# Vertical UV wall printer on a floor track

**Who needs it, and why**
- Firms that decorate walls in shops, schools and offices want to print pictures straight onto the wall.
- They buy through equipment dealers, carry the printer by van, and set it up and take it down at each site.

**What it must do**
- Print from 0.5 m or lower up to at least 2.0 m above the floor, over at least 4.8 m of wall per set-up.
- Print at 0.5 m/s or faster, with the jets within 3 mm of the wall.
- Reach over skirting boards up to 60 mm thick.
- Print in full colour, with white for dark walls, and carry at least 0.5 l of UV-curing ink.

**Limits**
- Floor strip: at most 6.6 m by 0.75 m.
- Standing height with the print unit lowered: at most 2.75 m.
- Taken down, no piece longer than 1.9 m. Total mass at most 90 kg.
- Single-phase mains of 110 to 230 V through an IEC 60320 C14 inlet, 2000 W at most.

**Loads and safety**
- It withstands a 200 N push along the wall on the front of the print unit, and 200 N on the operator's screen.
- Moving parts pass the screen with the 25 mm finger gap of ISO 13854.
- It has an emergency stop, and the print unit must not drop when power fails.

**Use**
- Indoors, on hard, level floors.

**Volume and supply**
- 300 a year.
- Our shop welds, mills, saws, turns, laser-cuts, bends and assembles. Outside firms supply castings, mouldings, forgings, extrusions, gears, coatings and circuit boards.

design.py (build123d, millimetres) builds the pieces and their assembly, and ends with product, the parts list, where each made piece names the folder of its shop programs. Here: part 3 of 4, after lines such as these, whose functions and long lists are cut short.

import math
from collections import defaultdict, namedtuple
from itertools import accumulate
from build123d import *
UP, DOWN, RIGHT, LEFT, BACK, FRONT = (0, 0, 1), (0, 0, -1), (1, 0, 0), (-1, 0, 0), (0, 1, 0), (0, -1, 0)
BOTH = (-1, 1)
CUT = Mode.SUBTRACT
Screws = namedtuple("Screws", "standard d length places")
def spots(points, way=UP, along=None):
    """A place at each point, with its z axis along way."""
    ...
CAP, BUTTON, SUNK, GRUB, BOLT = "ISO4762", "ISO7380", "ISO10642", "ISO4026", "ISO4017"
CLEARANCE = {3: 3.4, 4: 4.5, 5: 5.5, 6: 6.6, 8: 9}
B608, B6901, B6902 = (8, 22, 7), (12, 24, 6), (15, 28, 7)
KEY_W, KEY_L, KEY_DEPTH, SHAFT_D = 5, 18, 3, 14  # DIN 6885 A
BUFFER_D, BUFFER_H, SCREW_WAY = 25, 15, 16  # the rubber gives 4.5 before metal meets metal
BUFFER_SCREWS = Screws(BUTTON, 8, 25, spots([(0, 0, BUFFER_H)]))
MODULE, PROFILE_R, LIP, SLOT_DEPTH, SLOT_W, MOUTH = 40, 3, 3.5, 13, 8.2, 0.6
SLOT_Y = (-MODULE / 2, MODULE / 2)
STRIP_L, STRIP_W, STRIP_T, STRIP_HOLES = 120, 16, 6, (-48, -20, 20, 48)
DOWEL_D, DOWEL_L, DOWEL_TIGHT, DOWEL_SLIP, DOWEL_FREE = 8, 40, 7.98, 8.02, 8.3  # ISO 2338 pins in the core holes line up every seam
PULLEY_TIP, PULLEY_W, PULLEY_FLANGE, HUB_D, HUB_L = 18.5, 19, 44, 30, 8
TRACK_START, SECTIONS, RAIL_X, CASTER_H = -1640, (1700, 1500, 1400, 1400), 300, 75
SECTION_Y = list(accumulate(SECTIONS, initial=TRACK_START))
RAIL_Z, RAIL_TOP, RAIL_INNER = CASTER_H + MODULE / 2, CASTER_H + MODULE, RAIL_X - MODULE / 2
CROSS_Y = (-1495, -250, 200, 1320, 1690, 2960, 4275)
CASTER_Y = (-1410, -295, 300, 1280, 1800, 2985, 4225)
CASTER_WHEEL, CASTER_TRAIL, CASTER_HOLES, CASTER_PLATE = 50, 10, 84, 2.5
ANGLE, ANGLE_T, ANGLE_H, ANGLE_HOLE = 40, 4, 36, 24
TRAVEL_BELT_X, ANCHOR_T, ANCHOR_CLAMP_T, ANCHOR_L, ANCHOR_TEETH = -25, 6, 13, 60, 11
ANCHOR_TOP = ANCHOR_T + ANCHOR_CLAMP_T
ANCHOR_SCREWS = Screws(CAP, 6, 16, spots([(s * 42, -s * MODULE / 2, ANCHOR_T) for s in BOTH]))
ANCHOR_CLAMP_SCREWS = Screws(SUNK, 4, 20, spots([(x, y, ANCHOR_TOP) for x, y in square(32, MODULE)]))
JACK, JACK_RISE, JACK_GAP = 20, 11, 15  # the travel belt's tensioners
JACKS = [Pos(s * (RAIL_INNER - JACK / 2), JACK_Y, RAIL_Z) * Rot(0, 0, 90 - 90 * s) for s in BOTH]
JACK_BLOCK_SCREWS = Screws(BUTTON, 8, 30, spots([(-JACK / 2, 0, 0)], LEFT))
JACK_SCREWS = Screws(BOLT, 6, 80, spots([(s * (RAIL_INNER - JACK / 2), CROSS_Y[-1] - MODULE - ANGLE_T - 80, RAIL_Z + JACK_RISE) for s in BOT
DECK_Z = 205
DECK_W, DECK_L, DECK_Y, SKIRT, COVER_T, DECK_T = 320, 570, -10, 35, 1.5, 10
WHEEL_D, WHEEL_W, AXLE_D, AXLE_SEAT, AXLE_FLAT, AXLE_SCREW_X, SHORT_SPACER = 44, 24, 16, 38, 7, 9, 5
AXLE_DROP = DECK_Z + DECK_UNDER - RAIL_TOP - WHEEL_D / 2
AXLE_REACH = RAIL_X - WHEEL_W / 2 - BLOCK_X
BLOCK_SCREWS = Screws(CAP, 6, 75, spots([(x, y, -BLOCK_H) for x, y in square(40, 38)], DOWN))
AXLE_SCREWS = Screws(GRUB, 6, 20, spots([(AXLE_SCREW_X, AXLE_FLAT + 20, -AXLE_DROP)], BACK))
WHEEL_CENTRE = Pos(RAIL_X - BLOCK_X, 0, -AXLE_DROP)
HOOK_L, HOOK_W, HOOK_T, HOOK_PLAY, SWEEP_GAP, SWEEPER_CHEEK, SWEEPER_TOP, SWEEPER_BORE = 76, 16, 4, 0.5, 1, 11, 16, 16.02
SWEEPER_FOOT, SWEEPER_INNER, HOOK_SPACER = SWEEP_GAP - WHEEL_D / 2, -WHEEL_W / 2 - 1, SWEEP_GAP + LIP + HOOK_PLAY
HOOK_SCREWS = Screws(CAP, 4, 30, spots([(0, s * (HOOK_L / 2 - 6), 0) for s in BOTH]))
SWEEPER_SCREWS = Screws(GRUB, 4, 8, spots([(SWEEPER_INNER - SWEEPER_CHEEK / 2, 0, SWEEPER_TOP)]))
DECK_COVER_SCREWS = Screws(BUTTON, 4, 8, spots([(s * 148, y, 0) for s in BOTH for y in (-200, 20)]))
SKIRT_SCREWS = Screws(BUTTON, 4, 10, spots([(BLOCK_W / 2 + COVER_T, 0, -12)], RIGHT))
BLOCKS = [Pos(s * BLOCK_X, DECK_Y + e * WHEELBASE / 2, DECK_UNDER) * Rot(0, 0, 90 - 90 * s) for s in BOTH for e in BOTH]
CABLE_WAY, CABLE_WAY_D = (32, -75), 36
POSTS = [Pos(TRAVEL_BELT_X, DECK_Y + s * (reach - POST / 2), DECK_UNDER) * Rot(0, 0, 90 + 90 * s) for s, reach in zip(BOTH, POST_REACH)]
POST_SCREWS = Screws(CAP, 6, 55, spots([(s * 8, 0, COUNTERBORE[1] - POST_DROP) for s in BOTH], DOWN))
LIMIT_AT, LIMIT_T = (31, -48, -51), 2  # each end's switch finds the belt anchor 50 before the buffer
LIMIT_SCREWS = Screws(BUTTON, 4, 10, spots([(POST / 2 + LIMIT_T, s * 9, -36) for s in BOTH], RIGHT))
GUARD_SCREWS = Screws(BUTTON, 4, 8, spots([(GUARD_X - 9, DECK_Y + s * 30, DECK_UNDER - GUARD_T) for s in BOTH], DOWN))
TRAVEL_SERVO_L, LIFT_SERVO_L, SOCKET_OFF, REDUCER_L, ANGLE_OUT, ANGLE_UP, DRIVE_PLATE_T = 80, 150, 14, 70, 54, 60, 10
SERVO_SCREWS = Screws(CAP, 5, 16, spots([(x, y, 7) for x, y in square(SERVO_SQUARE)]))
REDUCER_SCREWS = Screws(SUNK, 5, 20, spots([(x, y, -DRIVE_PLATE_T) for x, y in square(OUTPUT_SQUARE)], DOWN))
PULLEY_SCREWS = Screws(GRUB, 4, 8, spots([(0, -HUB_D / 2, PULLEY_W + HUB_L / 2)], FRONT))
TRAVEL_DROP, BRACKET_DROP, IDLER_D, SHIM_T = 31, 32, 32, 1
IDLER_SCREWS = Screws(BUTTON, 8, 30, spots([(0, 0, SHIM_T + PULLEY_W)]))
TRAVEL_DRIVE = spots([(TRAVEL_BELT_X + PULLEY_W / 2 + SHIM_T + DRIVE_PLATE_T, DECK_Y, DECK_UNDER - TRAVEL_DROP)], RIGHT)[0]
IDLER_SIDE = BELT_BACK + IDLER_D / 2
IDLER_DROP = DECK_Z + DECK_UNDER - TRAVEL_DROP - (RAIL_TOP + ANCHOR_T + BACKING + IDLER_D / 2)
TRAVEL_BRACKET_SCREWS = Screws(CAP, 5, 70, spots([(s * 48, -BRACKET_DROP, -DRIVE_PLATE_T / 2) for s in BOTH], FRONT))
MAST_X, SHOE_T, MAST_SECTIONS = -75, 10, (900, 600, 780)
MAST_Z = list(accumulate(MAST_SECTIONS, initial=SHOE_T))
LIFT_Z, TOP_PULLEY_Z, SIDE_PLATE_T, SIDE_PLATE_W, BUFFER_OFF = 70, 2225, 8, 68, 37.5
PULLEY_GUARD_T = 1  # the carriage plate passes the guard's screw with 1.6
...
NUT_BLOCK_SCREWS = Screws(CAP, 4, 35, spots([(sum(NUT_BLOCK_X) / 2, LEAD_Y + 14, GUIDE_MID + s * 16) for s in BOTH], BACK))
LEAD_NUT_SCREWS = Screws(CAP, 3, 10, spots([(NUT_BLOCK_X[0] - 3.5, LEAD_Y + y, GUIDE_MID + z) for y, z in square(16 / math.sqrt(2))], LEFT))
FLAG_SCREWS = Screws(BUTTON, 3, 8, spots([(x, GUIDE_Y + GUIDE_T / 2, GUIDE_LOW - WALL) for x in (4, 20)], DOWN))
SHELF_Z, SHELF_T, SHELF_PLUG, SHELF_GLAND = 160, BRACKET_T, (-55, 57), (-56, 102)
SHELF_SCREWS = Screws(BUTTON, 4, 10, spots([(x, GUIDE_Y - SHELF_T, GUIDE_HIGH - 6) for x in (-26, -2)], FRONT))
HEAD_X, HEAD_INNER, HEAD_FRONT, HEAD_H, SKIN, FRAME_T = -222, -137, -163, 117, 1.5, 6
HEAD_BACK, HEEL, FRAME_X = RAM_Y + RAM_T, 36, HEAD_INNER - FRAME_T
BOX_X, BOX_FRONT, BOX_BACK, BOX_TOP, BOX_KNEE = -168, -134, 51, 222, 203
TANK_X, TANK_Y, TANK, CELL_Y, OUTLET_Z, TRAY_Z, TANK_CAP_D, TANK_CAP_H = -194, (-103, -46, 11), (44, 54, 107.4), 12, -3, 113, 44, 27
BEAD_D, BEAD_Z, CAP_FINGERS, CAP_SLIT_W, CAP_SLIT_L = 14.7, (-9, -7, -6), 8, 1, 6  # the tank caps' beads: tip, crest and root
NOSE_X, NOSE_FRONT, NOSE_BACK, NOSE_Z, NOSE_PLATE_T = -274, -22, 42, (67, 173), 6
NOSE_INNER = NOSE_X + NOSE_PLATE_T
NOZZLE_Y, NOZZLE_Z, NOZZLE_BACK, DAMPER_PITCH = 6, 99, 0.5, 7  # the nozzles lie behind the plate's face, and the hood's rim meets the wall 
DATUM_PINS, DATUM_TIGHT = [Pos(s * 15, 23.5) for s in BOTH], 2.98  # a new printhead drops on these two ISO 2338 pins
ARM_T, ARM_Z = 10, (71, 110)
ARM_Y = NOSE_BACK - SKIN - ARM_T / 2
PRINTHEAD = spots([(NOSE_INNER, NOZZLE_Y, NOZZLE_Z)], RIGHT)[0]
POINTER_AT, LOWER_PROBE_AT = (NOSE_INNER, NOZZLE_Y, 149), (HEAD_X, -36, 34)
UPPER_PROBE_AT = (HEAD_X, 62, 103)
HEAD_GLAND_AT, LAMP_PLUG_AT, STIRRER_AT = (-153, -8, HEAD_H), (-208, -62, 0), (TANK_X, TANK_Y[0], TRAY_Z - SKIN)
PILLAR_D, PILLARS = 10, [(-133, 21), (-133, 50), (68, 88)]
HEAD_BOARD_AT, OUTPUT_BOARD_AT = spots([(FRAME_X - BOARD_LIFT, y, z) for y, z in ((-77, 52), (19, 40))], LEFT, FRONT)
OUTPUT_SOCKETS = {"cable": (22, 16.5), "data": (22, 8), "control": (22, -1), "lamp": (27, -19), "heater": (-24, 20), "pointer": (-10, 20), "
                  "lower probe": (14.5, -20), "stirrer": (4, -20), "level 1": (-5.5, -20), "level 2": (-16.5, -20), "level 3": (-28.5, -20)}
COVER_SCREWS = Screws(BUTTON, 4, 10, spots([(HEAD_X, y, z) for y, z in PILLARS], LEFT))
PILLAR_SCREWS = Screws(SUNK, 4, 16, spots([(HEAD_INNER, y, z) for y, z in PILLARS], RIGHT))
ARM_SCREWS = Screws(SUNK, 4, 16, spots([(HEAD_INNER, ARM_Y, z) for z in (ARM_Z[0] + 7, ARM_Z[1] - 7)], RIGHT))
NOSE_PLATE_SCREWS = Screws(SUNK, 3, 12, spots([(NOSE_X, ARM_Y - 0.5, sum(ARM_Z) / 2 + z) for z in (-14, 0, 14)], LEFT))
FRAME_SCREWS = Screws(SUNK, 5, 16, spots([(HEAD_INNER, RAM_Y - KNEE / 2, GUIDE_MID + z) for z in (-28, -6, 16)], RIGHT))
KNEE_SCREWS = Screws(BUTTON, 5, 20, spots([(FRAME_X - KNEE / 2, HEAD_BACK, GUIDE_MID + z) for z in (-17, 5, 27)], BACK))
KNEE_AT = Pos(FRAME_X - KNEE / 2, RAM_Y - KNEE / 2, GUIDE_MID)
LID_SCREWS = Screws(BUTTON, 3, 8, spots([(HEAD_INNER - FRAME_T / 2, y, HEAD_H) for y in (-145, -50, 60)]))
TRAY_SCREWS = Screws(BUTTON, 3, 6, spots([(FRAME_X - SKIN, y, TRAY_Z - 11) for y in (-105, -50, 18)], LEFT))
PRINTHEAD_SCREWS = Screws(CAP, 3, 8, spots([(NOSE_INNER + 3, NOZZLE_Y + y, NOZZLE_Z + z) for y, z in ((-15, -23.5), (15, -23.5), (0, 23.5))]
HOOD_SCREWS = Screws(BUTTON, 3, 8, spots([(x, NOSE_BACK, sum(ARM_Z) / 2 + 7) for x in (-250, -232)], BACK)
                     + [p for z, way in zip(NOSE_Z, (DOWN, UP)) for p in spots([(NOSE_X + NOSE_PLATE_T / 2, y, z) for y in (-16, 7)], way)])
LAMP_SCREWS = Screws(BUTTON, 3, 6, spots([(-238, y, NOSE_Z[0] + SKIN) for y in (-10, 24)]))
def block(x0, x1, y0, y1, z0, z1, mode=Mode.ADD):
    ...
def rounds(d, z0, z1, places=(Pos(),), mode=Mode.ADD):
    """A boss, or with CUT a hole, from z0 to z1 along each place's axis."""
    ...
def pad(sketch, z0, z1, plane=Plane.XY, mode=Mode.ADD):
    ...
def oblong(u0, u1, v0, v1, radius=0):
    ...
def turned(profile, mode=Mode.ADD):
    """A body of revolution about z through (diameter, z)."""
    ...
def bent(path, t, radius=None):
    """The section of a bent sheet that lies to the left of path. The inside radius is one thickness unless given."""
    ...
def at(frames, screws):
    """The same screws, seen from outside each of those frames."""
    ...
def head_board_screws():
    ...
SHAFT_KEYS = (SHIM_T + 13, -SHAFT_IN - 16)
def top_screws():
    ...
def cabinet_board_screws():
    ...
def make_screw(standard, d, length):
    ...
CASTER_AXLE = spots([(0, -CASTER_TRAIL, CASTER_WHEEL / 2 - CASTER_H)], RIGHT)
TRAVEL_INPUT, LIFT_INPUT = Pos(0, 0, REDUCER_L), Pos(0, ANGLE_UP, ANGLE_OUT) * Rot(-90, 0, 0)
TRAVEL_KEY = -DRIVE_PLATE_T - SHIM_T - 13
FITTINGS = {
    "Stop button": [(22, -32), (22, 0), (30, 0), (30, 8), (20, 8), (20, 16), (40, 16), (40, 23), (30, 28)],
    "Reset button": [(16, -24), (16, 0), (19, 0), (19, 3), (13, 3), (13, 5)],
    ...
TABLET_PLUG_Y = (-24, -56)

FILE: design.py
def make_tank(white=False):
    """Two cells for two colours. The white tank is one cell that feeds both white channels, with the stir bar between its outlets."""
    w, l, h = TANK
    cells = [Pos(0, s * CELL_Y) for s in BOTH]
    with BuildPart() as p:
        pad(oblong(-w / 2, w / 2, -l / 2, l / 2, 4), 0, h)
        chamfer(p.edges().group_by(Axis.Z)[0], 1.5)
        for y0, y1 in [(1.5 - l / 2, l / 2 - 1.5)] if white else [(1.5 - l / 2, -0.75), (0.75, l / 2 - 1.5)]:
            pad(oblong(1.5 - w / 2, w / 2 - 1.5, y0, y1, 3), 2, h - 4, mode=CUT)
        if white:
            rounds(4.5, -7.5, 7.5, spots([(0, 0, 4)], RIGHT))
        rounds(6, OUTLET_Z, 0, cells)
        rounds(2.2, OUTLET_Z - 4, OUTLET_Z, cells)
        with Locations(*[cell * Pos(0, 0, OUTLET_Z - 5.5) for cell in cells]):  # barbs for 2 x 3 tube
            Cone(0.9, 1.4, 3)
        rounds(1.2, OUTLET_Z - 7, 3, cells, CUT)
        rounds(14, h - 5, h, cells, CUT)
    return p.part


def make_tank_cap():
    """Each plug shuts its filler with a plain land, and is slit below it into fingers, so that the cap goes on and off by hand."""
    tip, crest, root = BEAD_Z
    with BuildPart() as p:
        turned([(0, 0), (TANK_CAP_D - 3, 0), (TANK_CAP_D - 3, 6), (TANK_CAP_D, 7), (TANK_CAP_D, TANK_CAP_H - 2), (TANK_CAP_D - 4, TANK_CAP_H), (0, TANK_CAP_H)])
        rounds(1.6, 8, TANK_CAP_H, PolarLocations(TANK_CAP_D / 2 + 0.2, 24).locations, CUT)
        cells = [Pos(0, s * CELL_Y) for s in BOTH]
        rounds(14, root, 0, cells)
        with Locations(*[cell * Pos(0, 0, crest) for cell in cells]):  # beads with a ramp each way catch under the tank's roof
            Cone(6.8, BEAD_D / 2, crest - tip, align=(Align.CENTER, Align.CENTER, Align.MAX))
            Cone(BEAD_D / 2, 7, root - crest, align=(Align.CENTER, Align.CENTER, Align.MIN))
        with Locations(*[cell * Pos(0, 0, tip + CAP_SLIT_L / 2) for cell in cells]):
            with PolarLocations(BEAD_D / 2, CAP_FINGERS):
                Box(4, CAP_SLIT_W, CAP_SLIT_L, mode=CUT)
        rounds(12, tip, TANK_CAP_H - 3, cells, CUT)
        rounds(1, 0, TANK_CAP_H, cells, CUT)
    return p.part


DAMPERS = [Pos((k - 2.5) * DAMPER_PITCH, 4, 16) for k in range(6)]


def make_printhead():
    """The flange bears at z = 0; the nozzles look along -z and the six ink spikes along +z."""
    with BuildPart() as p:
        pad(oblong(-20, 20, -14, 14, 3), NOZZLE_BACK - NOSE_PLATE_T, 0)
        pad(oblong(-22, 22, -28, 28, 3), 0, 3)
        block(-22, 22, -19, 19, 3, 16)
        block(-24, -22, -19, 7, 3, 12)
        rounds(3, 0, 6, DAMPERS)
        rounds(CLEARANCE[3], 0, 3, [Pos(-15, -23.5), Pos(15, -23.5), Pos(0, 23.5)], CUT)
        rounds(3.01, 0, 3, DATUM_PINS, CUT)
    return p.part


def make_ribbon():
    side = NOZZLE_Y - 24
    with BuildPart() as p:
        pad(bent([(FRAME_X - 12, -32), (FRAME_X - 12, side), (NOSE_INNER + 3, side)], 0.3, 6), NOZZLE_Z - 19, NOZZLE_Z + 7)
    return p.part


def make_damper():
    with BuildPart() as p:
        pad(oblong(-10, 28, 0, 25, 3), -3.2, 3.2, Plane.YZ)
        rounds(3, 0, 7, mode=CUT)
    return p.part


def make_lamp():
    """The LED window looks along -x; fins and fan are in the rounded belly. It hangs from z = 0."""
    with BuildPart() as p:
        block(-24, 13, -29, 29, -50, 0)
        fillet(p.edges().filter_by(Axis.X).group_by(Axis.Z)[0], 24)
        pad(oblong(-22, 22, -22, -8, 2), -24, -23, Plane.YZ, CUT)
        for x in range(-17, 10, 6):
            block(x, x + 2, -30, 30, -50, -34, CUT)
        rounds(10, 0, 6, spots([(0, 29, -14)], BACK))  # brightness knob
        rounds(3, -6, 0, [Pos(0, y) for y in (-19, 15)], CUT)
    return p.part


def make_stirrer():
    with BuildPart() as p:
        rounds(16, 0, 20)
    return p.part


def make_heater():
    with BuildPart() as p:
        pad(oblong(-15, 15, -12, 12, 2), 0, 1.5)
    return p.part


# ---------------------------------------------------------------- Where each copy goes, in the order of assembly

BASE, HEAD = Pos(0, 0, DECK_Z), Pos(0, 0, HEAD_Z)
FLIP = Rot(0, 180, 0)
places, bodies, screw_sizes, joins, joints = defaultdict(list), defaultdict(list), {}, [], []


def axis_of(place):
    return tuple(round(v, 4) + 0.0 for v in Plane(place).z_dir)


def copies(name, body, where):
    """Enters copies of a piece, and gives their names."""
    names = [f"{name}-{len(places[name]) + k + 1}" for k in range(len(where))]
    places[name] += where
    bodies[body] += names
    return names


def last(name):
    return f"{name}-{len(places[name])}"


def fit(name, body, where, way=None, travel=60, join=None):
    """The steps that put these copies in: from way, or else each along its own axis."""
    where = where if isinstance(where, list) else [where]
    steps = defaultdict(list)
    for copy, place in zip(copies(name, body, where), where):
        steps[way or axis_of(place)].append(copy)
        if join:
            joins.append([copy, last(join[0]), join[1]])
    return [{"put": names, "from": side, "travel": travel} for side, names in steps.items()]


def fit_unit(parts, way, travel=60):
    return [{"put": [copy for name, body, place in parts for copy in copies(name, body, [place])], "from": way, "travel": travel}]


def screw_in(body, frames, *sets):
    """Screws are grade 10.9 or better; in drives, carriage and head they go in with medium thread lock."""
    steps = []
    for s in sets:
        name = f"{ {CAP: 'Cap', BUTTON: 'Button', SUNK: 'Countersunk', GRUB: 'Set', BOLT: 'Hexagon'}[s.standard]} screw M{s.d}x{s.length}"
        screw_sizes[name] = s[:3]
        steps += fit(name, body, at(frames, s).places, travel=s.length + 2)
    return steps


def under(screws, depth, along=None):
    """The places that depth below the screws' heads, with x along a slot."""
    return [spots([(p * Pos(0, 0, -depth)).position], Plane(p).z_dir, along)[0] for p in screws.places]


def clinch(body, frame, screws, depth, sheet):
    return fit(f"Clinch nut M{screws.d}", body, [p * FLIP for p in under(at(frame, screws), depth)], travel=5, join=(sheet, "press"))


def panel_mount(name, body, where, d, wall, travel=35):
    return fit(name, body, where, travel=travel) + fit(f"{name} nut" if name in GLANDS else f"Panel nut M{d}", body, [p * Pos(0, 0, -wall) * FLIP for p in where], travel=travel)


def group(name, steps, way, travel, before=None):
    """Built aside and put in as one; the groups that it is built from come first. before: an earlier move, from that far off."""
    way_in = {"path": [tuple(Vector(way) * travel), before]} if before else {"from": way, "travel": travel}
    return [s for s in steps if "group" in s] + [{"group": name, "steps": [s for s in steps if "group" not in s]}, {"put": ["@" + name], **way_in}]


def hinge(name, on, place, axis=RIGHT):
    joints.append({"name": name, "type": "hinge", "on": on, "moves": name, "at": tuple(place.position), "axis": axis})

def runner(piece, name, on, place, long=False):
    """A wheel, idler or long roller on two bearings with a spacer between their inner rings."""
    bearing, width, spacer = ("6901", B6901[2], LONG_SPACER) if long else ("608", B608[2], SHORT_SPACER)
    out, steps = axis_of(place), fit(piece, name, place)
    for z, way in ((0, axis_of(place * FLIP)), (width + spacer, out)):
        steps += fit_unit([(f"{bearing} inner ring", on, place * Pos(0, 0, z)), (f"{bearing} outer ring", name, place * Pos(0, 0, z))], way, 20)
        joins.append([last(f"{bearing} outer ring"), last(piece), "press"])
        if not z:
            steps += fit("Long spacer" if long else "Short spacer", on, place * Pos(0, 0, width), travel=spacer + 20)
    hinge(name, on, place)
    return group(name, steps, out, spacer + 30)


def idler_on(piece, name, place):
    return fit("Shim", "base", place, travel=10) + runner(piece, name, "base", place * Pos(0, 0, SHIM_T)) + screw_in("base", place, IDLER_SCREWS)


def buffer_on(body, where):
    return fit("Buffer", body, where) + screw_in(body, where, BUFFER_SCREWS)


def lug_place(screws, depth, barrel):
    return under(screws, depth, -Vector(barrel))[0] * FLIP


def earth_stud(screws, *barrels):
    """A toothed washer bites the bare pad; each lug lies on metal, under a nut of its own."""
    stud = at(BASE, screws)
    steps = screw_in("base", BASE, screws) + fit("Toothed washer", "base", under(stud, WALL)[0] * FLIP, travel=15)
    for k, barrel in enumerate(barrels):
        lug = lug_place(stud, WALL + TOOTHED_T + k * (LUG_T + NUT_H), barrel)
        steps += fit("Earth lug", "base", lug, travel=15) + fit("Nut M4", "base", lug * Pos(0, 0, LUG_T), travel=15)
    return steps


def keyed_pulley(body, place):
    return fit("Drive pulley", body, place, travel=30) + screw_in(body, place, PULLEY_SCREWS)


def splice(body, faces, way):
    return fit("Splice strip", body, [f * Pos(0, 0, -LIP - STRIP_T / 2) for f in faces], way, STRIP_L)


def dowels(body, seats, sections):
    """Each is pressed half way into the end of its section."""
    steps = fit("Dowel", body, [seat * Pos(0, 0, -DOWEL_L / 2) for seat in seats], travel=DOWEL_L)
    joins.extend([pin, section, "press"] for pin, section in zip(steps[0]["put"], sections))
    return steps


STRIP_SCREWS = Screws(GRUB, 6, 10, spots([(x, 0, 10 - SLOT_DEPTH) for x in STRIP_HOLES]))
ANCHORS = [Pos(TRAVEL_BELT_X, y, RAIL_TOP) for y in (CROSS_Y[0], CROSS_Y[-1])]


def track_steps():
    corners = [(s, y, e) for y in CROSS_Y for s in BOTH for e in BOTH]
    to_cross = Screws(BUTTON, 8, 16, [spots([(s * (RAIL_INNER - ANGLE_HOLE), y + e * (MODULE + ANGLE_T), RAIL_Z)], (0, e, 0))[0] for s, y, e in corners])
    to_rail = Screws(BUTTON, 8, 16, [spots([(s * (RAIL_INNER - ANGLE_T), y + e * (MODULE + ANGLE_HOLE), RAIL_Z)], (-s, 0, 0))[0] for s, y, e in corners])
    casters = [Pos(s * RAIL_X, y, CASTER_H) for y in CASTER_Y for s in BOTH]
    to_caster = at(casters, Screws(BUTTON, 6, 12, spots([(0, s * CASTER_HOLES / 2, -CASTER_PLATE) for s in BOTH], DOWN)))
    seams = []
    steps = fit("Cross member", "track", spots([(-RAIL_INNER, y, RAIL_Z) for y in CROSS_Y], RIGHT), UP)
    for s in BOTH:
        steps += fit("Slot nut M8", "track", [p for p in under(to_cross, ANGLE_T, RIGHT) if p.position.X * s > 0], (s, 0, 0))
    for length, start, end in zip(SECTIONS, SECTION_Y, SECTION_Y[1:]):
        steps += fit(f"Rail {length}", "track", spots([(s * RAIL_X, start, RAIL_Z) for s in BOTH], BACK), travel=STRIP_L)
        rails = steps[-1]["put"]
        for name, nuts in (("Slot nut M8", under(to_rail, ANGLE_T, BACK) + under(at(JACKS, JACK_BLOCK_SCREWS), JACK, BACK)), ("Slot nut M6", under(to_caster, CASTER_PLATE, BACK))):
            steps += fit(name, "track", [p for p in nuts if start < p.position.Y < end], BACK, length)
        if end < SECTION_Y[-1]:
            seams += [spots([(s * (RAIL_X + MODULE / 2), end, RAIL_Z)], (s, 0, 0))[0] for s in BOTH]
            steps += splice("track", seams[-2:], BACK) + dowels("track", spots([(s * RAIL_X, end, RAIL_Z) for s in BOTH], BACK), rails)
    steps += fit("Corner bracket", "track", [Pos(s * RAIL_INNER, y + e * MODULE, RAIL_Z) * Rot(0, 0, math.degrees(math.atan2(e, -s)) - 45) for s, y, e in corners])
    steps += screw_in("track", Pos(), to_cross, to_rail) + screw_in("track", seams, STRIP_SCREWS)
    steps += fit("Jack block", "track", JACKS) + screw_in("track", JACKS, JACK_BLOCK_SCREWS) + screw_in("track", Pos(), JACK_SCREWS)
    for place in casters:
        steps += fit_unit([("Caster fork", "track", place), ("Caster wheel", "track", place * CASTER_AXLE[0])], DOWN, 20)
    steps += screw_in("track", Pos(), to_caster)
    steps[1:1] = fit("Slot nut M6", "track", under(at(ANCHORS, ANCHOR_SCREWS), ANCHOR_T), LEFT, 320)
    return steps + fit("Belt anchor", "track", ANCHORS) + screw_in("track", ANCHORS, ANCHOR_SCREWS)


def geared_servo(axis, place, inlet):
    """The steps that put the reducer on its plate, and those that put the servo on the reducer."""
    name, motor = axis.capitalize(), place * inlet
    steps = fit_unit([(f"{name} reducer", "base", place), (f"{name} reducer output", f"{axis} pulley", place), (f"{name} reducer input", f"{axis} rotor", motor)], RIGHT)
    steps += screw_in("base", place, REDUCER_SCREWS)
    servo = fit_unit([(f"{name} servo", "base", motor), (f"{name} servo rotor", f"{axis} rotor", motor)], axis_of(motor), 30)
    joins.append([f"{name} servo rotor-1", f"{name} reducer input-1", "clamp"])
    hinge(f"{axis} pulley", "base", place)
    hinge(f"{axis} rotor", "base", motor, axis_of(motor))
    return steps, servo + screw_in("base", motor, SERVO_SCREWS)


def key_at(place, z):
    return place * Pos(0, SHAFT_D / 2 - KEY_DEPTH, z)


def deck_steps():
    drive, blocks, posts = BASE * TRAVEL_DRIVE, [BASE * b for b in BLOCKS], [BASE * p for p in POSTS]
    outer = drive * Pos(0, 0, -DRIVE_PLATE_T) * FLIP
    reducer, servo = geared_servo("travel", drive, TRAVEL_INPUT)
    unit = fit("Travel bracket", "base", drive) + reducer + servo
    unit += fit("Key", "travel pulley", key_at(drive, TRAVEL_KEY), UP, 10) + keyed_pulley("travel pulley", outer * Pos(0, 0, SHIM_T))
    for k, s in enumerate(BOTH, 1):
        unit += idler_on("Idler", f"idler {k}", outer * Pos(s * IDLER_SIDE, -IDLER_DROP))
    steps = fit("Deck plate", "base", BASE) + fit("Roller block", "base", blocks, DOWN) + screw_in("base", blocks, BLOCK_SCREWS)
    steps += group("travel drive", unit, DOWN, 80) + screw_in("base", drive, TRAVEL_BRACKET_SCREWS)
    steps += fit("Stop block", "base", posts, DOWN) + screw_in("base", posts, POST_SCREWS)
    for k, post in enumerate(posts, 1):
        switch = fit("Switch bracket", "base", post) + panel_mount("Limit switch", "base", [post * Pos(LIMIT_AT)], 8, LIMIT_T)
        steps += group(f"limit {k}", switch, DOWN, 60) + screw_in("base", post, LIMIT_SCREWS)
    for k, b in enumerate(blocks, 1):
        hub, centre = b * spots([(AXLE_REACH, 0, -AXLE_DROP)], RIGHT)[0], b * WHEEL_CENTRE
        wheel = "Guide wheel" if hub.position.X < 0 else "Plain wheel"
        steps += fit("Wheel axle", "base", hub, travel=70) + screw_in("base", b, AXLE_SCREWS)
        steps += fit("Sweeper", "base", centre, axis_of(hub)) + screw_in("base", centre, SWEEPER_SCREWS) + runner(wheel, f"wheel {k}", "base", hub)
        steps += fit("Axle nut", "base", hub * Pos(0, 0, 2 * B608[2] + SHORT_SPACER), travel=20)
        steps += fit("Hook spacer", "base", under(at(centre, HOOK_SCREWS), HOOK_SPACER - SWEEPER_FOOT), DOWN, 10)
        steps += fit("Rail hook", "base", centre * Pos(0, 0, SWEEPER_FOOT - HOOK_SPACER - HOOK_T / 2), DOWN, 10) + screw_in("base", centre, HOOK_SCREWS)
    steps += fit("Deck cover", "base", BASE) + screw_in("base", blocks, SKIRT_SCREWS) + screw_in("base", BASE, DECK_COVER_SCREWS)
    belt = copies("Travel belt", "track", [Pos(TRAVEL_BELT_X, 0, RAIL_TOP + ANCHOR_T)]) + copies("Belt loop", "base", [outer * Pos(0, 0, SHIM_T + PULLEY_W / 2)])
    steps = group("deck", steps, FRONT, DECK_L / 2 + 20 - TRACK_START)  # its hooks run into the open ends of the rails' slots
    steps += [{"put": [copy], "in_place": "threaded"} for copy in belt]
    steps += fit("Anchor clamp", "track", ANCHORS) + screw_in("track", ANCHORS, ANCHOR_CLAMP_SCREWS)
    steps += fit("Belt guard", "base", BASE, LEFT, 40) + screw_in("base", BASE, GUARD_SCREWS)
    return steps + buffer_on("track", [a * Pos(0, 0, ANCHOR_TOP) for a in ANCHORS])


def mast_nuts(frame, screws, depth, section):
    nuts = under(at(frame, screws), depth, UP)
    return fit("Slot nut M6", "base", nuts, UP, DECK_Z + MAST_Z[section + 1] + 10 - min(p.position.Z for p in nuts))


def lower_mast_steps():
    drive, bearing = BASE * LIFT_DRIVE, BASE * LIFT_BEARING
    foot = fit("Lower mast", "base", BASE * Pos(MAST_X, 0, SHOE_T)) + fit("Mast shoe", "base", BASE, DOWN) + screw_in("base", BASE, MAST_SCREWS)
    steps = group("mast foot", foot, UP, 50)
    steps += mast_nuts(drive, REDUCER_PLATE_SCREWS, DRIVE_PLATE_T, 0) + mast_nuts(bearing, BEARING_PLATE_SCREWS, SIDE_PLATE_T, 0)
    steps += mast_nuts(BASE * TIE, TIE_MAST_SCREWS, BRACKET_T, 0)
    reducer, servo = geared_servo("lift", drive, LIFT_INPUT)
    steps += group("lift drive", fit("Reducer plate", "base", drive) + reducer, UP, 150) + screw_in("base", drive, REDUCER_PLATE_SCREWS) + servo
    steps += fit("Slot cover", "base", BASE, FRONT, 90) + screw_in("base", BASE, SLOT_COVER_SCREWS) + fit("Deck grommet", "base", BASE * Pos(*CABLE_WAY), join=("Deck plate", "press"))
    seat = bearing * Pos(0, 0, -SIDE_PLATE_T)
    shaft = fit("Bearing plate", "base", bearing) + fit_unit([("6902 inner ring", "lift pulley", seat), ("6902 outer ring", "base", seat)], RIGHT, 20)
    shaft += fit("Lift shaft", "lift pulley", bearing, RIGHT, join=("6902 inner ring", "press")) + fit("Key", "lift pulley", [key_at(bearing, z) for z in SHAFT_KEYS], UP, 10)
    joins.append(["6902 outer ring-1", "Bearing plate-1", "press"])
    steps += group("lift shaft", shaft, LEFT, 90) + screw_in("base", bearing, BEARING_PLATE_SCREWS) + screw_in("base", BASE, SHOE_SCREWS)
    buffer = bearing * Pos(0, BUFFER_OFF)
    steps += keyed_pulley("lift pulley", bearing * Pos(0, 0, SHIM_T)) + fit("Buffer", "base", buffer)
    return steps + fit("Pulley guard", "base", buffer * Pos(0, 0, BUFFER_H)) + screw_in("base", buffer * Pos(0, 0, PULLEY_GUARD_T), BUFFER_SCREWS)


def cabinet_steps():
    front = fit("Cabinet front", "base", BASE) + clinch("base", BASE, PANEL_SCREWS, 2 * WALL, "Cabinet front") + clinch("base", BASE, INLET_SCREWS, 3 + WALL, "Cabinet front")
    back = fit("Cabinet back", "base", BASE) + clinch("base", BASE, SIDE_COVER_SCREWS, 2 * WALL, "Cabinet back")
    back += clinch("base", BASE, BLANKING_SCREWS, WALL, "Cabinet back")
    back += fit("Plate standoff", "base", under(at(BASE, MOUNT_SCREWS), MOUNT_FACE - CAB_RECESS), LEFT, 10, ("Cabinet back", "press"))
    top = fit("Cabinet top", "base", BASE)
    for screws, depth in zip(top_screws(), (FOOT_T + STAND_T, BRACKET_T, BRACKET_T)):
        top += clinch("base", BASE, screws, depth + TOP_T, "Cabinet top")
    shell = fit("Cabinet flange", "base", BASE) + group("front", front, UP, 30) + group("back", back, BACK, 200) + group("top", top, UP, 60)
    for a, b in (("front", "flange"), ("back", "flange"), ("back", "front"), ("top", "front"), ("top", "back")):  # TIG stitches from outside
        joins.append([f"Cabinet {a}-1", f"Cabinet {b}-1", "weld"])
    shell += fit("Earth bar", "base", BASE * spots([(WALL - CAB_X, EARTH_Y, 355)], RIGHT)[0], travel=130) + screw_in("base", BASE, EARTH_BAR_SCREWS)
    shell += earth_stud(EARTH_SCREWS, DOWN, UP)
    shell += fit("Side cover", "base", BASE, LEFT) + screw_in("base", BASE, SIDE_COVER_SCREWS, BLANKING_SCREWS)
    shell += fit("Rating plate", "base", BASE * spots([(-CAB_X, -148, 585)], LEFT)[0], join=("Cabinet front", "glue"))
    shell += fit("Mains inlet", "base", BASE * spots([INLET_AT], RIGHT)[0]) + screw_in("base", BASE, INLET_SCREWS)
    for name, point, way, d, wall in (("Stop button", STOP_AT, RIGHT, 22, WALL), ("Reset button", RESET_AT, RIGHT, 16, WALL),
                                      ("Harness plug", HARNESS_AT, UP, 20, TOP_T), ("Home switch", LIFT_SWITCH_AT, FRONT, 8, WALL)):
        shell += panel_mount(name, "base", [BASE * spots([point], way)[0]], d, wall)
    boards = at(BASE, cabinet_board_screws())
    plate = fit("Electronics plate", "base", BASE) + fit("Board standoff", "base", under(boards, BOARD_T + BOARD_LIFT + MOUNT_T), LEFT, 10, ("Electronics plate", "press"))
    for name, (*_, middles) in UNITS.items():
        plate += fit(name, "base", [BASE * p for p in spots([(MOUNT_FACE, y, z) for y, z in middles], RIGHT)])
    plate += screw_in("base", BASE, *UNIT_SCREWS) + fit("Print board", "base", BASE * PRINT_BOARD_AT) + fit("Stop board", "base", BASE * STOP_BOARD_AT) + screw_in("base", Pos(), boards)
    panel = fit("Service panel", "base", BASE) + fit("Fan", "base", BASE * spots([FAN_AT], LEFT)[0]) + screw_in("base", BASE, FAN_SCREWS)
    for (name, d), place in zip(GLANDS.items(), spots(GLANDS_AT, RIGHT)):
        panel += panel_mount(name, "base", [BASE * place], d, WALL)
    panel += earth_stud(PANEL_EARTH_SCREWS, DOWN)
    earth = at(BASE, DECK_EARTH_SCREWS)
    steps = fit("Toothed washer", "base", under(earth, LUG_T + TOOTHED_T)) + fit("Earth lug", "base", under(earth, LUG_T, BACK)) + screw_in("base", Pos(), earth)
    steps += group("cabinet", shell, UP, 950) + screw_in("base", BASE, FLANGE_SCREWS)
    steps += fit("Mast tie", "base", BASE * TIE) + screw_in("base", BASE * TIE, TIE_MAST_SCREWS, TIE_SCREWS)
    steps += group("electronics", plate, RIGHT, 100) + screw_in("base", BASE, MOUNT_SCREWS)
    return steps + group("service panel", panel, RIGHT, 40) + screw_in("base", BASE, PANEL_SCREWS)


def carriage_steps():
    steps = fit("Carriage plate", "carriage", HEAD)
    axles = [HEAD * spots([(PLATE_X, s * ROLLER_Y, z)], RIGHT)[0] for s in BOTH for z in ROLLER_Z]
    steps += fit("Roller axle", "carriage", axles[:3]) + fit("Eccentric axle", "carriage", axles[3:]) + screw_in("carriage", HEAD, ROLLER_SCREWS)
    for k, axle in enumerate(axles, 1):
        steps += runner("Roller", f"roller {k}", "carriage", axle * Pos(0, 0, ROLLER_OFF), long=True)
    steps += fit("Washer M8", "carriage", [a * Pos(0, 0, AXLE_END) for a in axles], travel=15) + screw_in("carriage", axles, AXLE_END_SCREWS)
    steps += fit("Clamp block", "carriage", HEAD, RIGHT) + screw_in("carriage", HEAD, CLAMP_BLOCK_SCREWS)
    rails = [HEAD * r for r in GUIDE_RAILS]
    guide = fit("Guide plate", "carriage", HEAD)
    for rail in rails:
        guide += fit_unit([("Guide rail", "carriage", rail), *[("Guide block", "head", rail * Pos(x - GUIDE_RAIL_X, 0, 0)) for x in SLIDER_X]], BACK)
    free, covered = [GUIDE_RAIL_SCREWS._replace(places=some) for some in (GUIDE_RAIL_SCREWS.places[:5], GUIDE_RAIL_SCREWS.places[5:])]
    guide += screw_in("carriage", rails, free) + [step | {"aside": {f"Guide block-{k}": (-90, 0, 0) for k in (1, 2, 3, 4)}} for step in screw_in("carriage", rails, covered)]
    guide += fit("Home flag", "carriage", HEAD, DOWN) + screw_in("carriage", HEAD, FLAG_SCREWS)
    guide += fit("Chain bracket", "carriage", HEAD, UP) + screw_in("carriage", HEAD, SHELF_SCREWS)
    guide += panel_mount("Harness plug", "carriage", [HEAD * Pos(*SHELF_PLUG, SHELF_Z)], 20, SHELF_T, 15)
    guide += panel_mount("Gland", "carriage", [HEAD * Pos(*SHELF_GLAND, SHELF_Z)], 12, SHELF_T, 15)
    steps += group("guides", guide, BACK, 60) + screw_in("carriage", HEAD, GUIDE_PLATE_SCREWS)
    return group("carriage", steps, UP, 830)


def upper_mast_steps():
    top, steps = BASE * MAST_HEAD, []
    lower, upper = [STRIP_SCREWS._replace(places=half) for half in (STRIP_SCREWS.places[:2], STRIP_SCREWS.places[2:])]
    for below, name, z in (("Lower mast", "Middle mast", MAST_Z[1]), ("Middle mast", "Upper mast", MAST_Z[2])):
        seam, plated = [BASE * spots([(MAST_X + s * MODULE / 2, y, z)], (s, 0, 0), UP)[0] for s in BOTH for y in SLOT_Y], z == SEAM_PLATE.position.Z
        jacked, plate = seam[:2] if plated else seam, BASE * SEAM_PLATE
        steps += dowels("base", [BASE * Pos(MAST_X, y, z) for y in SLOT_Y], [last(below)] * 2) + splice("base", seam, UP) + screw_in("base", jacked, lower)
        if plated:
            steps += fit("Seam plate", "base", plate, RIGHT) + screw_in("base", plate, SEAM_SCREWS._replace(places=SEAM_SCREWS.places[:4]))
        steps += fit(name, "base", BASE * Pos(MAST_X, 0, z), travel=STRIP_L) + screw_in("base", jacked, upper)
        if plated:
            steps += screw_in("base", plate, SEAM_SCREWS._replace(places=SEAM_SCREWS.places[4:]))
    steps += mast_nuts(BASE * ROUND_PLATE, ROUND_PLATE_SCREWS, BRACKET_T, 2)
    steps += mast_nuts(top, TOP_BRACKET_SCREWS, SIDE_PLATE_T, 2) + mast_nuts(top, TENSION_BLOCK_SCREWS, SIDE_PLATE_T, 2)
    steps += fit("Top bracket", "base", top) + fit("Tension block", "base", top) + screw_in("base", top, TOP_BRACKET_SCREWS, TENSION_BLOCK_SCREWS)
    steps += idler_on("Top pulley", "top pulley", top) + buffer_on("base", top * Pos(0, -BUFFER_OFF))
    steps += [{"put": copies("Lift belt", "base", [BASE * LIFT_BEARING * Pos(0, 0, SHIM_T + PULLEY_W / 2)]), "in_place": "threaded"}]
    steps += fit("Clamp plate", "carriage", HEAD, UP, CLAMP_PLATE_L + 10) + screw_in("carriage", HEAD, CLAMP_SCREWS) + screw_in("base", top, TENSION_SCREWS)
    steps += fit("Round plate", "base", BASE * ROUND_PLATE, RIGHT) + screw_in("base", BASE * ROUND_PLATE, ROUND_PLATE_SCREWS)
    feet, knobs, along = [BASE * f for f in BRACE_FEET], [BASE * k for k in KNOBS], Plane(BRACE).z_dir
    brace = fit("Brace", "base", BASE * BRACE)
    brace += fit("Slot nut M5", "base", [k * Pos(0, 0, -BRACKET_T) for k in knobs + at(BASE, PIVOT_SCREWS).places], tuple(along), 190)
    brace += fit("Slot nut M5", "base", under(at(BASE * DUCT, DUCT_SCREWS), BRACKET_T, along) + under(at(BASE, CHAIN_POST_SCREWS), BRACKET_T, along), tuple(along), 990)
    brace += fit("Slot nut M5", "base", under(at(feet, BRACE_SCREWS), BRACKET_T, along), tuple(-along), 40)
    steps += fit("Brace foot", "base", feet) + screw_in("base", feet, BRACE_FOOT_SCREWS) + group("brace", brace, RIGHT, 80) + screw_in("base", feet, BRACE_SCREWS)
    steps += fit("Cable duct", "base", BASE * DUCT, BACK, 25) + screw_in("base", BASE * DUCT, DUCT_SCREWS)
    steps += fit("Chain post", "base", BASE, BACK, 25) + screw_in("base", BASE, CHAIN_POST_SCREWS, PIVOT_SCREWS)
    for name, body, end in (("Drag chain", "base", BASE * CHAIN_FIXED), ("Chain end", "carriage", HEAD * CHAIN_MOVING)):
        steps += fit(name, body, end, BACK, 30) + screw_in(body, end, CHAIN_SCREWS)
    return steps + fit("Small knob", "base", knobs[0], travel=15) + fit("Large knob", "base", knobs[1], travel=15)

def head_steps():
    boards = at(HEAD, head_board_screws())
    steps = fit("Head frame", "head", HEAD) + fit("Head arm", "head", HEAD, LEFT) + fit("Pillar", "head", [HEAD * p for p in spots([(FRAME_X, y, z) for y, z in PILLARS], LEFT)])
    steps += screw_in("head", HEAD, ARM_SCREWS, PILLAR_SCREWS) + fit("Knee block", "head", HEAD * KNEE_AT, LEFT) + screw_in("head", HEAD, FRAME_SCREWS)
    steps += fit("Ram", "head", HEAD, BACK) + screw_in("head", HEAD, KNEE_SCREWS)
    steps += fit("Tank tray", "head", HEAD, LEFT) + screw_in("head", HEAD, TRAY_SCREWS) + fit("Board spacer", "head", under(boards, BOARD_T + BOARD_LIFT))
    steps += fit("Head board", "head", HEAD * HEAD_BOARD_AT, travel=90) + fit("Output board", "head", HEAD * OUTPUT_BOARD_AT, travel=90) + screw_in("head", Pos(), boards)
    steps += fit("Stirrer", "head", HEAD * spots([STIRRER_AT], DOWN)[0], join=("Tank tray", "glue"))
    tanks = [HEAD * Pos(TANK_X, y, TRAY_Z) for y in TANK_Y]
    steps += fit("White tank", "head", tanks[0]) + fit("Ink tank", "head", tanks[1:])
    lid = fit("Head lid", "head", HEAD) + panel_mount("Gland", "head", [HEAD * Pos(HEAD_GLAND_AT) * Rot(0, 0, 90)], 12, SKIN, 15)
    cover = fit("Head cover", "head", HEAD) + panel_mount("Probe", "head", [HEAD * p for p in spots([LOWER_PROBE_AT, UPPER_PROBE_AT], LEFT)], 12, SKIN, 55)
    cover += panel_mount("Lamp plug", "head", [HEAD * spots([LAMP_PLUG_AT], DOWN)[0]], 8, SKIN, 15)
    steps += group("lid", lid, UP, 120) + screw_in("head", HEAD, LID_SCREWS)
    nose = fit("Head plate", "head", HEAD) + fit("Datum pin", "head", [HEAD * PRINTHEAD * pin * Pos(0, 0, -5) for pin in DATUM_PINS], travel=10, join=("Head plate", "press"))
    nose += fit("Pointer", "head", HEAD * spots([POINTER_AT], RIGHT)[0], travel=10) + fit_unit([("Printhead", "head", HEAD * PRINTHEAD), ("Ribbon", "head", HEAD)], RIGHT) + screw_in("head", HEAD, PRINTHEAD_SCREWS)
    nose += fit("Damper", "head", [HEAD * PRINTHEAD * d for d in DAMPERS], join=("Printhead", "press"))
    steps += fit("Heater", "head", HEAD * spots([(NOSE_INNER + 20, ARM_Y - ARM_T / 2, ARM_Z[0] + 12)], FRONT)[0], travel=10, join=("Head arm", "glue"))
    steps += group("nose", nose, LEFT, 130) + screw_in("head", HEAD, NOSE_PLATE_SCREWS)
    steps += group("cover", cover, LEFT, 150) + fit("Tank cap", "head", [HEAD * Pos(TANK_X, y, BOX_TOP) for y in TANK_Y])
    joins.extend([f"Tank cap-{k}", tank, "snap"] for k, tank in enumerate(("White tank-1", "Ink tank-1", "Ink tank-2"), 1))
    hood = fit("Nose hood", "head", HEAD) + fit("UV lamp", "head", HEAD * Pos(-238, 9, NOSE_Z[0]), DOWN) + screw_in("head", HEAD, LAMP_SCREWS)
    steps += group("hood", hood, LEFT, 14, before=(0, 80, 0)) + screw_in("head", HEAD, HOOD_SCREWS, COVER_SCREWS)
    nut = fit("Nut block", "head", HEAD) + fit("Lead nut", "head", HEAD * spots([(NUT_BLOCK_X[0], LEAD_Y, GUIDE_MID)], LEFT)[0]) + screw_in("head", HEAD, LEAD_NUT_SCREWS)
    steps = group("head", steps, BACK, 300) + fit("Spring washer", "head", under(at(HEAD, RAM_SCREWS), 1)) + screw_in("head", HEAD, RAM_SCREWS)
    steps += group("nut", nut, BACK, 40) + screw_in("head", HEAD, NUT_BLOCK_SCREWS)
    stepper, switch = [HEAD * p for p in spots([(GUIDE_END + MOTOR_PLATE_T, LEAD_Y, GUIDE_MID), REACH_SWITCH_AT], RIGHT)]
    motor = fit("Motor plate", "carriage", HEAD) + fit_unit([("Reach stepper", "carriage", stepper), ("Lead screw", "lead screw", stepper)], RIGHT, 160)
    motor += screw_in("carriage", HEAD, STEPPER_SCREWS) + fit("Home switch", "carriage", switch)
    hinge("lead screw", "carriage", stepper)
    return steps + group("reach drive", motor, RIGHT, 160) + screw_in("carriage", HEAD, MOTOR_PLATE_SCREWS)


def tablet_steps():
    tablet, brow = BASE * TABLET, BASE * BROW
    clips, studs = [tablet * c for c in CLIPS], [tablet * s for s in CRADLE_STUDS]
    held = fit("Tablet cradle", "base", tablet) + fit("Cradle stud", "base", studs, axis_of(tablet), 15, ("Tablet cradle", "press"))
    held += fit_unit([("Tablet", "base", tablet), ("Screen", "base", tablet)], axis_of(tablet)) + fit("Tablet clip", "base", clips) + screw_in("base", clips, CLIP_SCREWS)
    steps = fit("Tablet foot", "base", brow) + fit("Tablet arm", "base", BASE, axis_of(brow)) + screw_in("base", brow, FOOT_SCREWS)
    return steps + group("tablet", held, axis_of(tablet), 40) + fit("Nut M4", "base", [s * Pos(0, 0, CRADLE_T + STAND_T) for s in studs], travel=10)


def move(seconds, travel, lift, reach):
    turns = lambda way, d: 360 * way / (math.pi * d)
    rolling = {f"wheel {k}": turns(-travel, WHEEL_D) for k in range(1, 5)} | {f"idler {k}": turns(-travel, IDLER_D) for k in (1, 2)}
    rolling |= {f"roller {k}": turns(lift if k > 3 else -lift, ROLLER_D) for k in range(1, 7)}
    return {"move": {"travel": travel, "lift": lift, "reach": reach} | rolling, "seconds": seconds}


def placed(name, piece=None):
    piece = piece or make_screw(*screw_sizes[name])
    return [place * piece for place in places[name]]


# ---------------------------------------------------------------- Cables and ink tubes

BEND, SOCKET_H = 3.6, 7
SHEATH, GREY, LIVE, NEUTRAL, EARTH, PLUS = "black rubber", "grey plastic", "#7a4a22 plastic", "blue plastic", "#9ab52e plastic", "red plastic"


def laid(body, frame, d, *corners):
    """The points of a cable that runs straight from corner to corner, with bends of BEND diameters."""
    corners = [(frame * Pos(*c)).position for c in corners]
    ways = [(b - a).normalized() for a, b in zip(corners, corners[1:])]
    points = [(corners[0], ways[0])]
    for corner, a, b in zip(corners[1:], ways, ways[1:]):
        half = math.radians(a.get_angle(b)) / 2
        back, inward = BEND * d * math.tan(half), BEND * d * (1 / math.cos(half) - 1)
        points += [(corner - a * back, a), (corner + (b - a).normalized() * inward, (a + b).normalized()), (corner + b * back, b)]
    return [[body, tuple(p), tuple(way)] for p, way in points + [(corners[-1], ways[-1])]]


def cable(body, d, finish, *corners):
    return {"d": d, "finish": finish, "through": laid(body, BASE if body == "base" else HEAD, d, *corners)}


def both_cores(one, apart):
    """A two-core lead: a red and a black core, that far to each side of its way."""
    return [one | {"finish": finish, "through": [[body, tuple(Vector(p) + Vector(apart) * s), way] for body, p, way in one["through"]]} for s, finish in zip(BOTH, (PLUS, SHEATH))]


def jumper(body, d, finish, start, end, lane, *via):
    """Out of one terminal, across at x = lane by way of some (y, z), and into the other."""
    return cable(body, d, finish, start, *[(lane, *p[-2:]) for p in (start, *via, end)], end)


def terminal(name, end, k, copy=0):
    """Terminal k, from the middle of a unit's lower (-1) or upper (1) strip."""
    _, h, d, middles = UNITS[name]
    return MOUNT_FACE + d / 2 - 2, middles[copy][0] + 9 * k, middles[copy][1] + end * (h / 2 - 6)


def on_board(board, x, y, z=10):
    return tuple((board * Pos(x, y, z)).position)


def power_cables():
    inlet_x, (_, y, z), bar_x = CAB_X - 45, INLET_AT, WALL - CAB_X + 5
    motor, logic, drive = "Motor supply", "Logic supply", "Servo drive"
    stud, deck, panel = [s.places[0].position for s in (EARTH_SCREWS, DECK_EARTH_SCREWS, PANEL_EARTH_SCREWS)]
    barrel = WALL + TOOTHED_T + LUG_D / 2
    first, second, door, floor = stud.X + barrel, stud.X + barrel + LUG_T + NUT_H, panel.X - barrel, barrel - WALL
    cables = [cable("base", 2.5, EARTH, (inlet_x, EARTH_Y, z - 6), (-4, EARTH_Y, z - 6), (-30, EARTH_Y, 18), (first, EARTH_Y, 18), (first, EARTH_Y, stud.Z - LUG_L)),
              cable("base", 2.5, EARTH, (second, EARTH_Y, stud.Z + LUG_L), (second, EARTH_Y, 295)),
              cable("base", 2.5, EARTH, (bar_x, EARTH_Y + 6, 300), (bar_x, -124, 300), (bar_x, -124, 80), (deck.X, -128, floor), (deck.X, deck.Y + LUG_L, floor)),
              cable("base", 2.5, EARTH, (bar_x, EARTH_Y - 6, 300), (bar_x, -175, 300), (36, -175, 300), (36, -175, 130), (door, panel.Y, 130), (door, panel.Y, panel.Z - LUG_L))]
    for level, side in ((326, -161), (357, -160.5)):
        cables.append(cable("base", 2.5, EARTH, (bar_x, EARTH_Y - 6, level), (bar_x, -175, level), (-14, -175, level), (-14, side, level)))
    for k, colour in enumerate((LIVE, NEUTRAL)):
        feed = terminal(logic, -1, k - 4)
        cables += [cable("base", 2.5, colour, (inlet_x, feed[1], z + 6), (0, feed[1], z + 6), (0, feed[1], 72), (26, feed[1], 96), (26, *feed[1:]), feed),
                   jumper("base", 2.5, colour, feed, terminal("Contactor", 1, k - 2), 40),
                   jumper("base", 2.5, colour, terminal("Contactor", -1, k - 2), terminal(motor, -1, k - 5), 32)]
    for k in (0, 1):
        cables += [jumper("base", 3, PLUS, terminal(motor, 1, 1 + k), terminal(drive, -1, 1, k), 36 + 4 * k),
                   jumper("base", 3, SHEATH, terminal(motor, 1, 3 + k), terminal(drive, -1, -1, k), 16 + 6 * k)]
    return cables


def motor_cables():
    end = UNITS["Servo drive"][3][0][1] - UNITS["Servo drive"][1] / 2
    cables = []
    for d, s, finish in ((6, 1, "#d9711c plastic"), (4.5, -1, GREY)):  # motor, then encoder
        x, y, z = (LIFT_DRIVE * LIFT_INPUT * Pos(0, s * SOCKET_OFF, LIFT_SERVO_L + 8)).position
        cables.append(cable("base", d, finish, (x, y, z), (x, y, z + 12), (-9 - 5 * s, 9 - 5 * s, end - 12), (-9 - 5 * s, 9 - 5 * s, end)))
        x, y, z = (TRAVEL_DRIVE * TRAVEL_INPUT * Pos(-6, s * SOCKET_OFF, TRAVEL_SERVO_L + 4)).position
        start, lane, way = -9 + 5 * s, -42 - 4 * s, CABLE_WAY[0] + 5 * s
        cables.append(cable("base", d, finish, (start, -27, end), (start, -27, 320 + 5 * s), (49, lane, 320 + 5 * s), (49, lane, 100), (way, CABLE_WAY[1], 30),
                            (way, CABLE_WAY[1], z), (x, CABLE_WAY[1], z), (x, y, z)))
    return cables


def control_cables():
    stop = {name: on_board(STOP_BOARD_AT, *place, BOARD_T + SOCKET_H) for name, place in STOP_SOCKETS.items()}
    logic, stepper, (x, y, top) = "Logic supply", "Stepper driver", HARNESS_AT
    port = lambda u, v: on_board(PRINT_BOARD_AT, u, v)
    switch, fan = (LIFT_SWITCH_AT[0], LIFT_SWITCH_AT[1] - 16, LIFT_SWITCH_AT[2]), (CAB_X - 7, FAN_AT[1] + 16, FAN_AT[2] + FAN / 2)
    cables = [jumper("base", 3, GREY, port(14, -54), terminal("Servo drive", 1, 0), 44), jumper("base", 3, GREY, port(24, -54), terminal("Servo drive", 1, 0, 1), 48),
              jumper("base", 2.5, GREY, port(34, -54), terminal(stepper, 1, -3), 8),
              cable("base", 2.5, GREY, port(46, 18), (switch[0], *port(46, 18)[1:]), (switch[0], 29, port(46, 18)[2]), (switch[0], 29, switch[2]), switch)]
    pairs = [(terminal(logic, 1, -1), port(-11, -54), 16), (terminal(logic, 1, 4), stop["supply"], 22, (-66, 575)), (stop["contactor"], terminal("Contactor", 1, 0), 14),
             (stop["stepper"], terminal(stepper, 1, 3), 10), (stop["brake"], terminal("Servo drive", 1, 1, 1), 44),
             (stop["mirror"], terminal("Contactor", 1, 2), 18), (stop["enable"], terminal("Servo drive", 1, 1), 36)]
    for post, s, way in zip(POSTS, BOTH, ([], [(-72, 150), (-72, CABLE_WAY[1] - 9)])):  # the limit switches
        (u, v, z), hole, end = (post * Pos(LIMIT_AT) * Pos(0, 0, FITTINGS["Limit switch"][-1][1])).position, (CABLE_WAY[0] - 3 * s, CABLE_WAY[1] - 9), port(46, 36 + 6 * s)
        cables.append(cable("base", 2.5, GREY, (u, v, z), *[(*p, -28) for p in ((u, v), *way, hole)], (*hole, 30), (54 + 2 * s, end[1], 100), (54 + 2 * s, *end[1:]), end))
    for name, (_, v, z) in (("stop", STOP_AT), ("reset", RESET_AT)):
        pairs.append((stop[name], (CAB_X + FITTINGS[f"{name.capitalize()} button"][0][1], v, z), 10))
    for lead in [*(jumper("base", 2, PLUS, *pair) for pair in pairs), cable("base", 2, PLUS, stop["fan"], (fan[0], *stop["fan"][1:]), (*fan[:2], 440), fan)]:
        cables += both_cores(lead, (0, 1.2, 0))
    for start, u, v, via in ((stop["head"], -4, -2, []), (stop["logic"], -4, 3, []), (port(30, 54), 4, -4, [(-50, 690), (y - 4, 690)]), (terminal(stepper, -1, 3), 2, 5, [(y + 5, 520)])):
        via = via or [(y + v, 700)]
        cables.append(cable("base", 4, GREY, start, *[(x + u, *p) for p in (start[1:], *via, (y + v, top - 12))]))
    for plug, (wall, v, z), end, sag in zip(TABLET_PLUG_Y, GLANDS_AT[::-1], (port(-2, -54), terminal(logic, 1, -3)), (0, 14)):  # the tablet's USB and supply
        lane = 34 - sag / 2  # the hanging loop lets the panel be lifted away
        u, w, h = (TABLET * Pos(TABLET_W / 2 + 16, plug, -4.5)).position
        cables.append(cable("base", 5, SHEATH, (u, w, h), (u + 22, w, h), (172, -160, 690), (136 + sag / 2, -150, 612 - sag), (98 + sag, v - 6, z + 22), (wall + 24, v, z),
                            (lane, v, z), (lane, v, 420), (lane, v + 50, 420), (lane, *end[1:]), end))
    return cables


def moving_cables():
    """The harness from the cabinet through duct and drag chain to the carriage, and the loop that lets the head slide out.
    The harness's two cables share its plugs: eight cores for the head's supplies and data pairs, seven for the stepper and its home switch."""
    (x, y, top), (u, v, lid) = HARNESS_AT, HEAD_GLAND_AT
    duct = [tuple((DUCT * Pos(0, DUCT_OFF, z)).position) for z in (-5, DUCT_L + 5)]
    plug, gland, tail = SHELF_PLUG, SHELF_GLAND, SHELF_Z - 12
    fixed, moving = (BASE * CHAIN_FIXED * Pos(0, 0, CHAIN_END_L)).position, (HEAD * CHAIN_MOVING * Pos(0, 0, CHAIN_END_L)).position
    crest = Pos(CHAIN_X - CHAIN_R, CHAIN_Y, ((CHAIN_LINKS - 2) * CHAIN_PITCH - math.pi * CHAIN_R + fixed.Z + moving.Z) / 2)
    bend = [crest * Rot(0, -a, 0) * Pos(CHAIN_R, 0, 0) for a in range(0, 181, 45)]
    chain = [["base", tuple(fixed), UP], *[["base", tuple(p.position), axis_of(p)] for p in bend], ["carriage", tuple(moving), DOWN]]
    harness = laid("base", BASE, HEAD_CABLE_D, (x, y, top + 38), (x, y, top + 52), *duct, (CHAIN_X, CHAIN_Y, CHAIN_Z - 12), (CHAIN_X, CHAIN_Y, CHAIN_Z)) + chain
    harness += laid("carriage", HEAD, HEAD_CABLE_D, (moving.X, CHAIN_Y, CHAIN_END_Z), (moving.X, CHAIN_Y, CHAIN_END_Z - 8), (*plug, SHELF_Z + 46), (*plug, SHELF_Z + 38))
    pair = [{"d": d, "finish": SHEATH, "through": [[body, tuple(Vector(p) + Vector(side) * (other + CABLE_GAP) / 2), way] for body, p, way in harness]}
            for d, other, side in ((HEAD_CABLE_D, REACH_CABLE_D, FRONT), (REACH_CABLE_D, HEAD_CABLE_D, BACK))]
    mouth = on_board(OUTPUT_BOARD_AT, OUTPUT_SOCKETS["cable"][0], OUTPUT_BOARD[1] / 2, 4)
    loop = laid("head", HEAD, 6, mouth, (*mouth[:2], 78), (u, v, 98), (u, v, lid + 60), (u + 22, v + 48, lid + 488), (u + 50, v + 80, lid + 492))
    loop += laid("carriage", HEAD, 6, (*gland, SHELF_Z + 60), (*gland, tail - 27), (*plug, tail - 27), (*plug, tail))
    (face, w, z), knob = REACH_SWITCH_AT, KNOBS[1].position
    to_plug = lambda level, side: ((plug[0] + 12, GUIDE_FACE - side, level), (plug[0] + side, plug[1] + 4, level), (plug[0] + side, plug[1] + 4, tail))
    return [*pair, {"d": CHAIN_H, "finish": "black plastic", "through": chain}, {"d": 6, "finish": SHEATH, "through": loop},
            cable("carriage", 3.5, GREY, (face + 32, LEAD_Y - 14, GUIDE_MID + 21), (face + 32, LEAD_Y - 14, tail - 18), *to_plug(tail - 18, 5)),
            cable("carriage", 2.5, GREY, (face + 16, w, z), (face + 27, w, z), (face + 27, w, tail - 14), *to_plug(tail - 14, 0)),
            cable("base", 1.5, SHEATH, *[tuple(knob + p) for p in ((5, -2.5, 0), (35, -2.5, -20), (54, 0, 5), (54, 4, 35), (30, 4, 52))])]  # the large knob's lanyard


def head_cables():
    socket = {name: on_board(OUTPUT_BOARD_AT, *place, BOARD_T + SOCKET_H) for name, place in OUTPUT_SOCKETS.items()}
    into = lambda name, lane: ((lane, *socket[name][1:]), socket[name])
    (x, y, _), gap, side, warm = LAMP_PLUG_AT, HEAD_X - 2.5, ARM_Y - ARM_T / 2 - 1.2, ARM_Z[0] + 12
    cables = [jumper("head", 3, GREY, socket["data"], on_board(HEAD_BOARD_AT, -41, 18), -171), jumper("head", 3, GREY, socket["control"], on_board(HEAD_BOARD_AT, -25, -39), -171),
              cable("head", 3, SHEATH, (-227.5, 9, NOSE_Z[0] - 50), (-227.5, 9, -11), (x, y + 32, -11), (x, y + 16, -11)),
              cable("head", 3, SHEATH, (x, y, 9), (x, y, socket["lamp"][2]), *into("lamp", -185))]
    tail, (_, v, z) = HEAD_X - FITTINGS["Probe"][0][1], POINTER_AT
    for name, point, via in (("lower probe", LOWER_PROBE_AT, []), ("upper probe", UPPER_PROBE_AT, [(-167, 46, 66)])):
        cables.append(cable("head", 2, GREY, (tail, *point[1:]), (-167, *point[1:]), *via, *into(name, -167)))
    cables.append(cable("head", 2, GREY, (NOSE_INNER + FITTINGS["Pointer"][-1][1], v, z), (gap, v, z), (gap, v, 100), (-167, v, 100), *into("pointer", -167)))
    cables += both_cores(cable("head", 1.4, PLUS, (NOSE_INNER + 35, side, warm), (-168, side, warm), (-168, side, socket["heater"][2]), *into("heater", -168)), (1, 0, 1))
    cables += both_cores(cable("head", 1.4, PLUS, (TANK_X + 5, TANK_Y[0], STIRRER_AT[2] - 20), (TANK_X + 5, TANK_Y[0], 56), (TANK_X + 5, -12, 52), *into("stirrer", TANK_X + 5)), (0.8, 1, 0))
    for k, v in enumerate(TANK_Y, 1):
        cables.append(cable("head", 2, GREY, (TANK_X + 16, v, TRAY_Z), (TANK_X + 16, v, 70), *into(f"level {k}", TANK_X + 10 + 3 * k)))
    return cables


def ink_tubes():
    outlets = [y + s * CELL_Y for y in TANK_Y for s in BOTH]
    tubes = []
    for outlet, damper, z in zip(outlets, (3, 2, 1, 0, 4, 5), (64, 68, 72, 76, 80, 80)):
        x, y, inlet = (PRINTHEAD * DAMPERS[damper] * Pos(0, -10, 10)).position
        under_ribbon = [(TANK_X, y, z)] * (outlet < NOSE_FRONT)
        tubes.append(cable("head", 3, "black plastic", (TANK_X, outlet, TRAY_Z + OUTLET_Z), (TANK_X, outlet, z), *under_ribbon, (x, y, inlet - 12), (x, y, inlet)))
    return tubes


# ---------------------------------------------------------------- List of pieces

BLACK = "#1d1e21 paint"
PROFILE, BLACK_ALLOY, CLEAR_ALLOY = ("aluminium 6063-T6", "black anodised"), ("aluminium 6061-T6", "black anodised"), ("aluminium 6061-T6", "anodised aluminium")
BARE_ALLOY, ALLOY_SHEET, CLEAR_SHEET = ("aluminium 6061-T6", "aluminium"), ("aluminium 5052-H32", BLACK), ("aluminium 5052-H32", "anodised aluminium")
STEEL_SHEET, STEEL_PLATE, FLAT_STEEL = ("steel DC01", BLACK), ("mild steel S235", BLACK), ("mild steel S235", "zinc steel")
BLACK_STEEL, TURNED_STEEL = ("steel C45", "blackened steel"), ("free-cutting steel 11SMnPb30", "blackened steel")
BLACK_ACETAL, WHITE_ACETAL, BOARD = ("acetal (POM)", "black plastic"), ("acetal (POM)", "white plastic"), ("FR4", "green plastic")
CASTER = "swivel plate caster 50 mm with brake, 40 kg"
TRAVEL_BELT = "open timing belt HTD 5M x 15, glass cord, 6 m"
TRAVEL_SERVO = "servo motor 60 mm, 48 V 200 W, 0.64 N m, 3000 rpm, with 17-bit encoder"
LIFT_SERVO = "servo motor 60 mm, 48 V 400 W, 1.27 N m, 3000 rpm, with 17-bit encoder and 24 V power-off brake"
TRAVEL_REDUCER = "planetary reducer 60 mm, 10:1, with clamp hub"
LIFT_REDUCER = "right-angle planetary reducer 60 mm, 5:1, with clamp hub and keyed hollow output"
GUIDE = "linear ball guide MGN12, rail 195 with two preloaded MGN12C blocks"
STEPPER = "NEMA 17 stepper motor 24 V 1.7 A 0.4 N m with lead screw Tr8x2 x 150"
TOUCH_PC = "tablet computer 10.1 inch, USB 3.0, 24 V 20 W"
PIEZO_HEAD = "piezo printhead, six channels, 3 pl, with ribbon cable"


def made(folder, stock):
    return {"folder": folder, "material": stock[0], "finish": stock[1]}


def bought(name, finish=None, grams=None, threads=None, **more):
    return {key: value for key, value in {"bought": name, "finish": finish, "grams": grams, "threads": threads, **more}.items() if value}
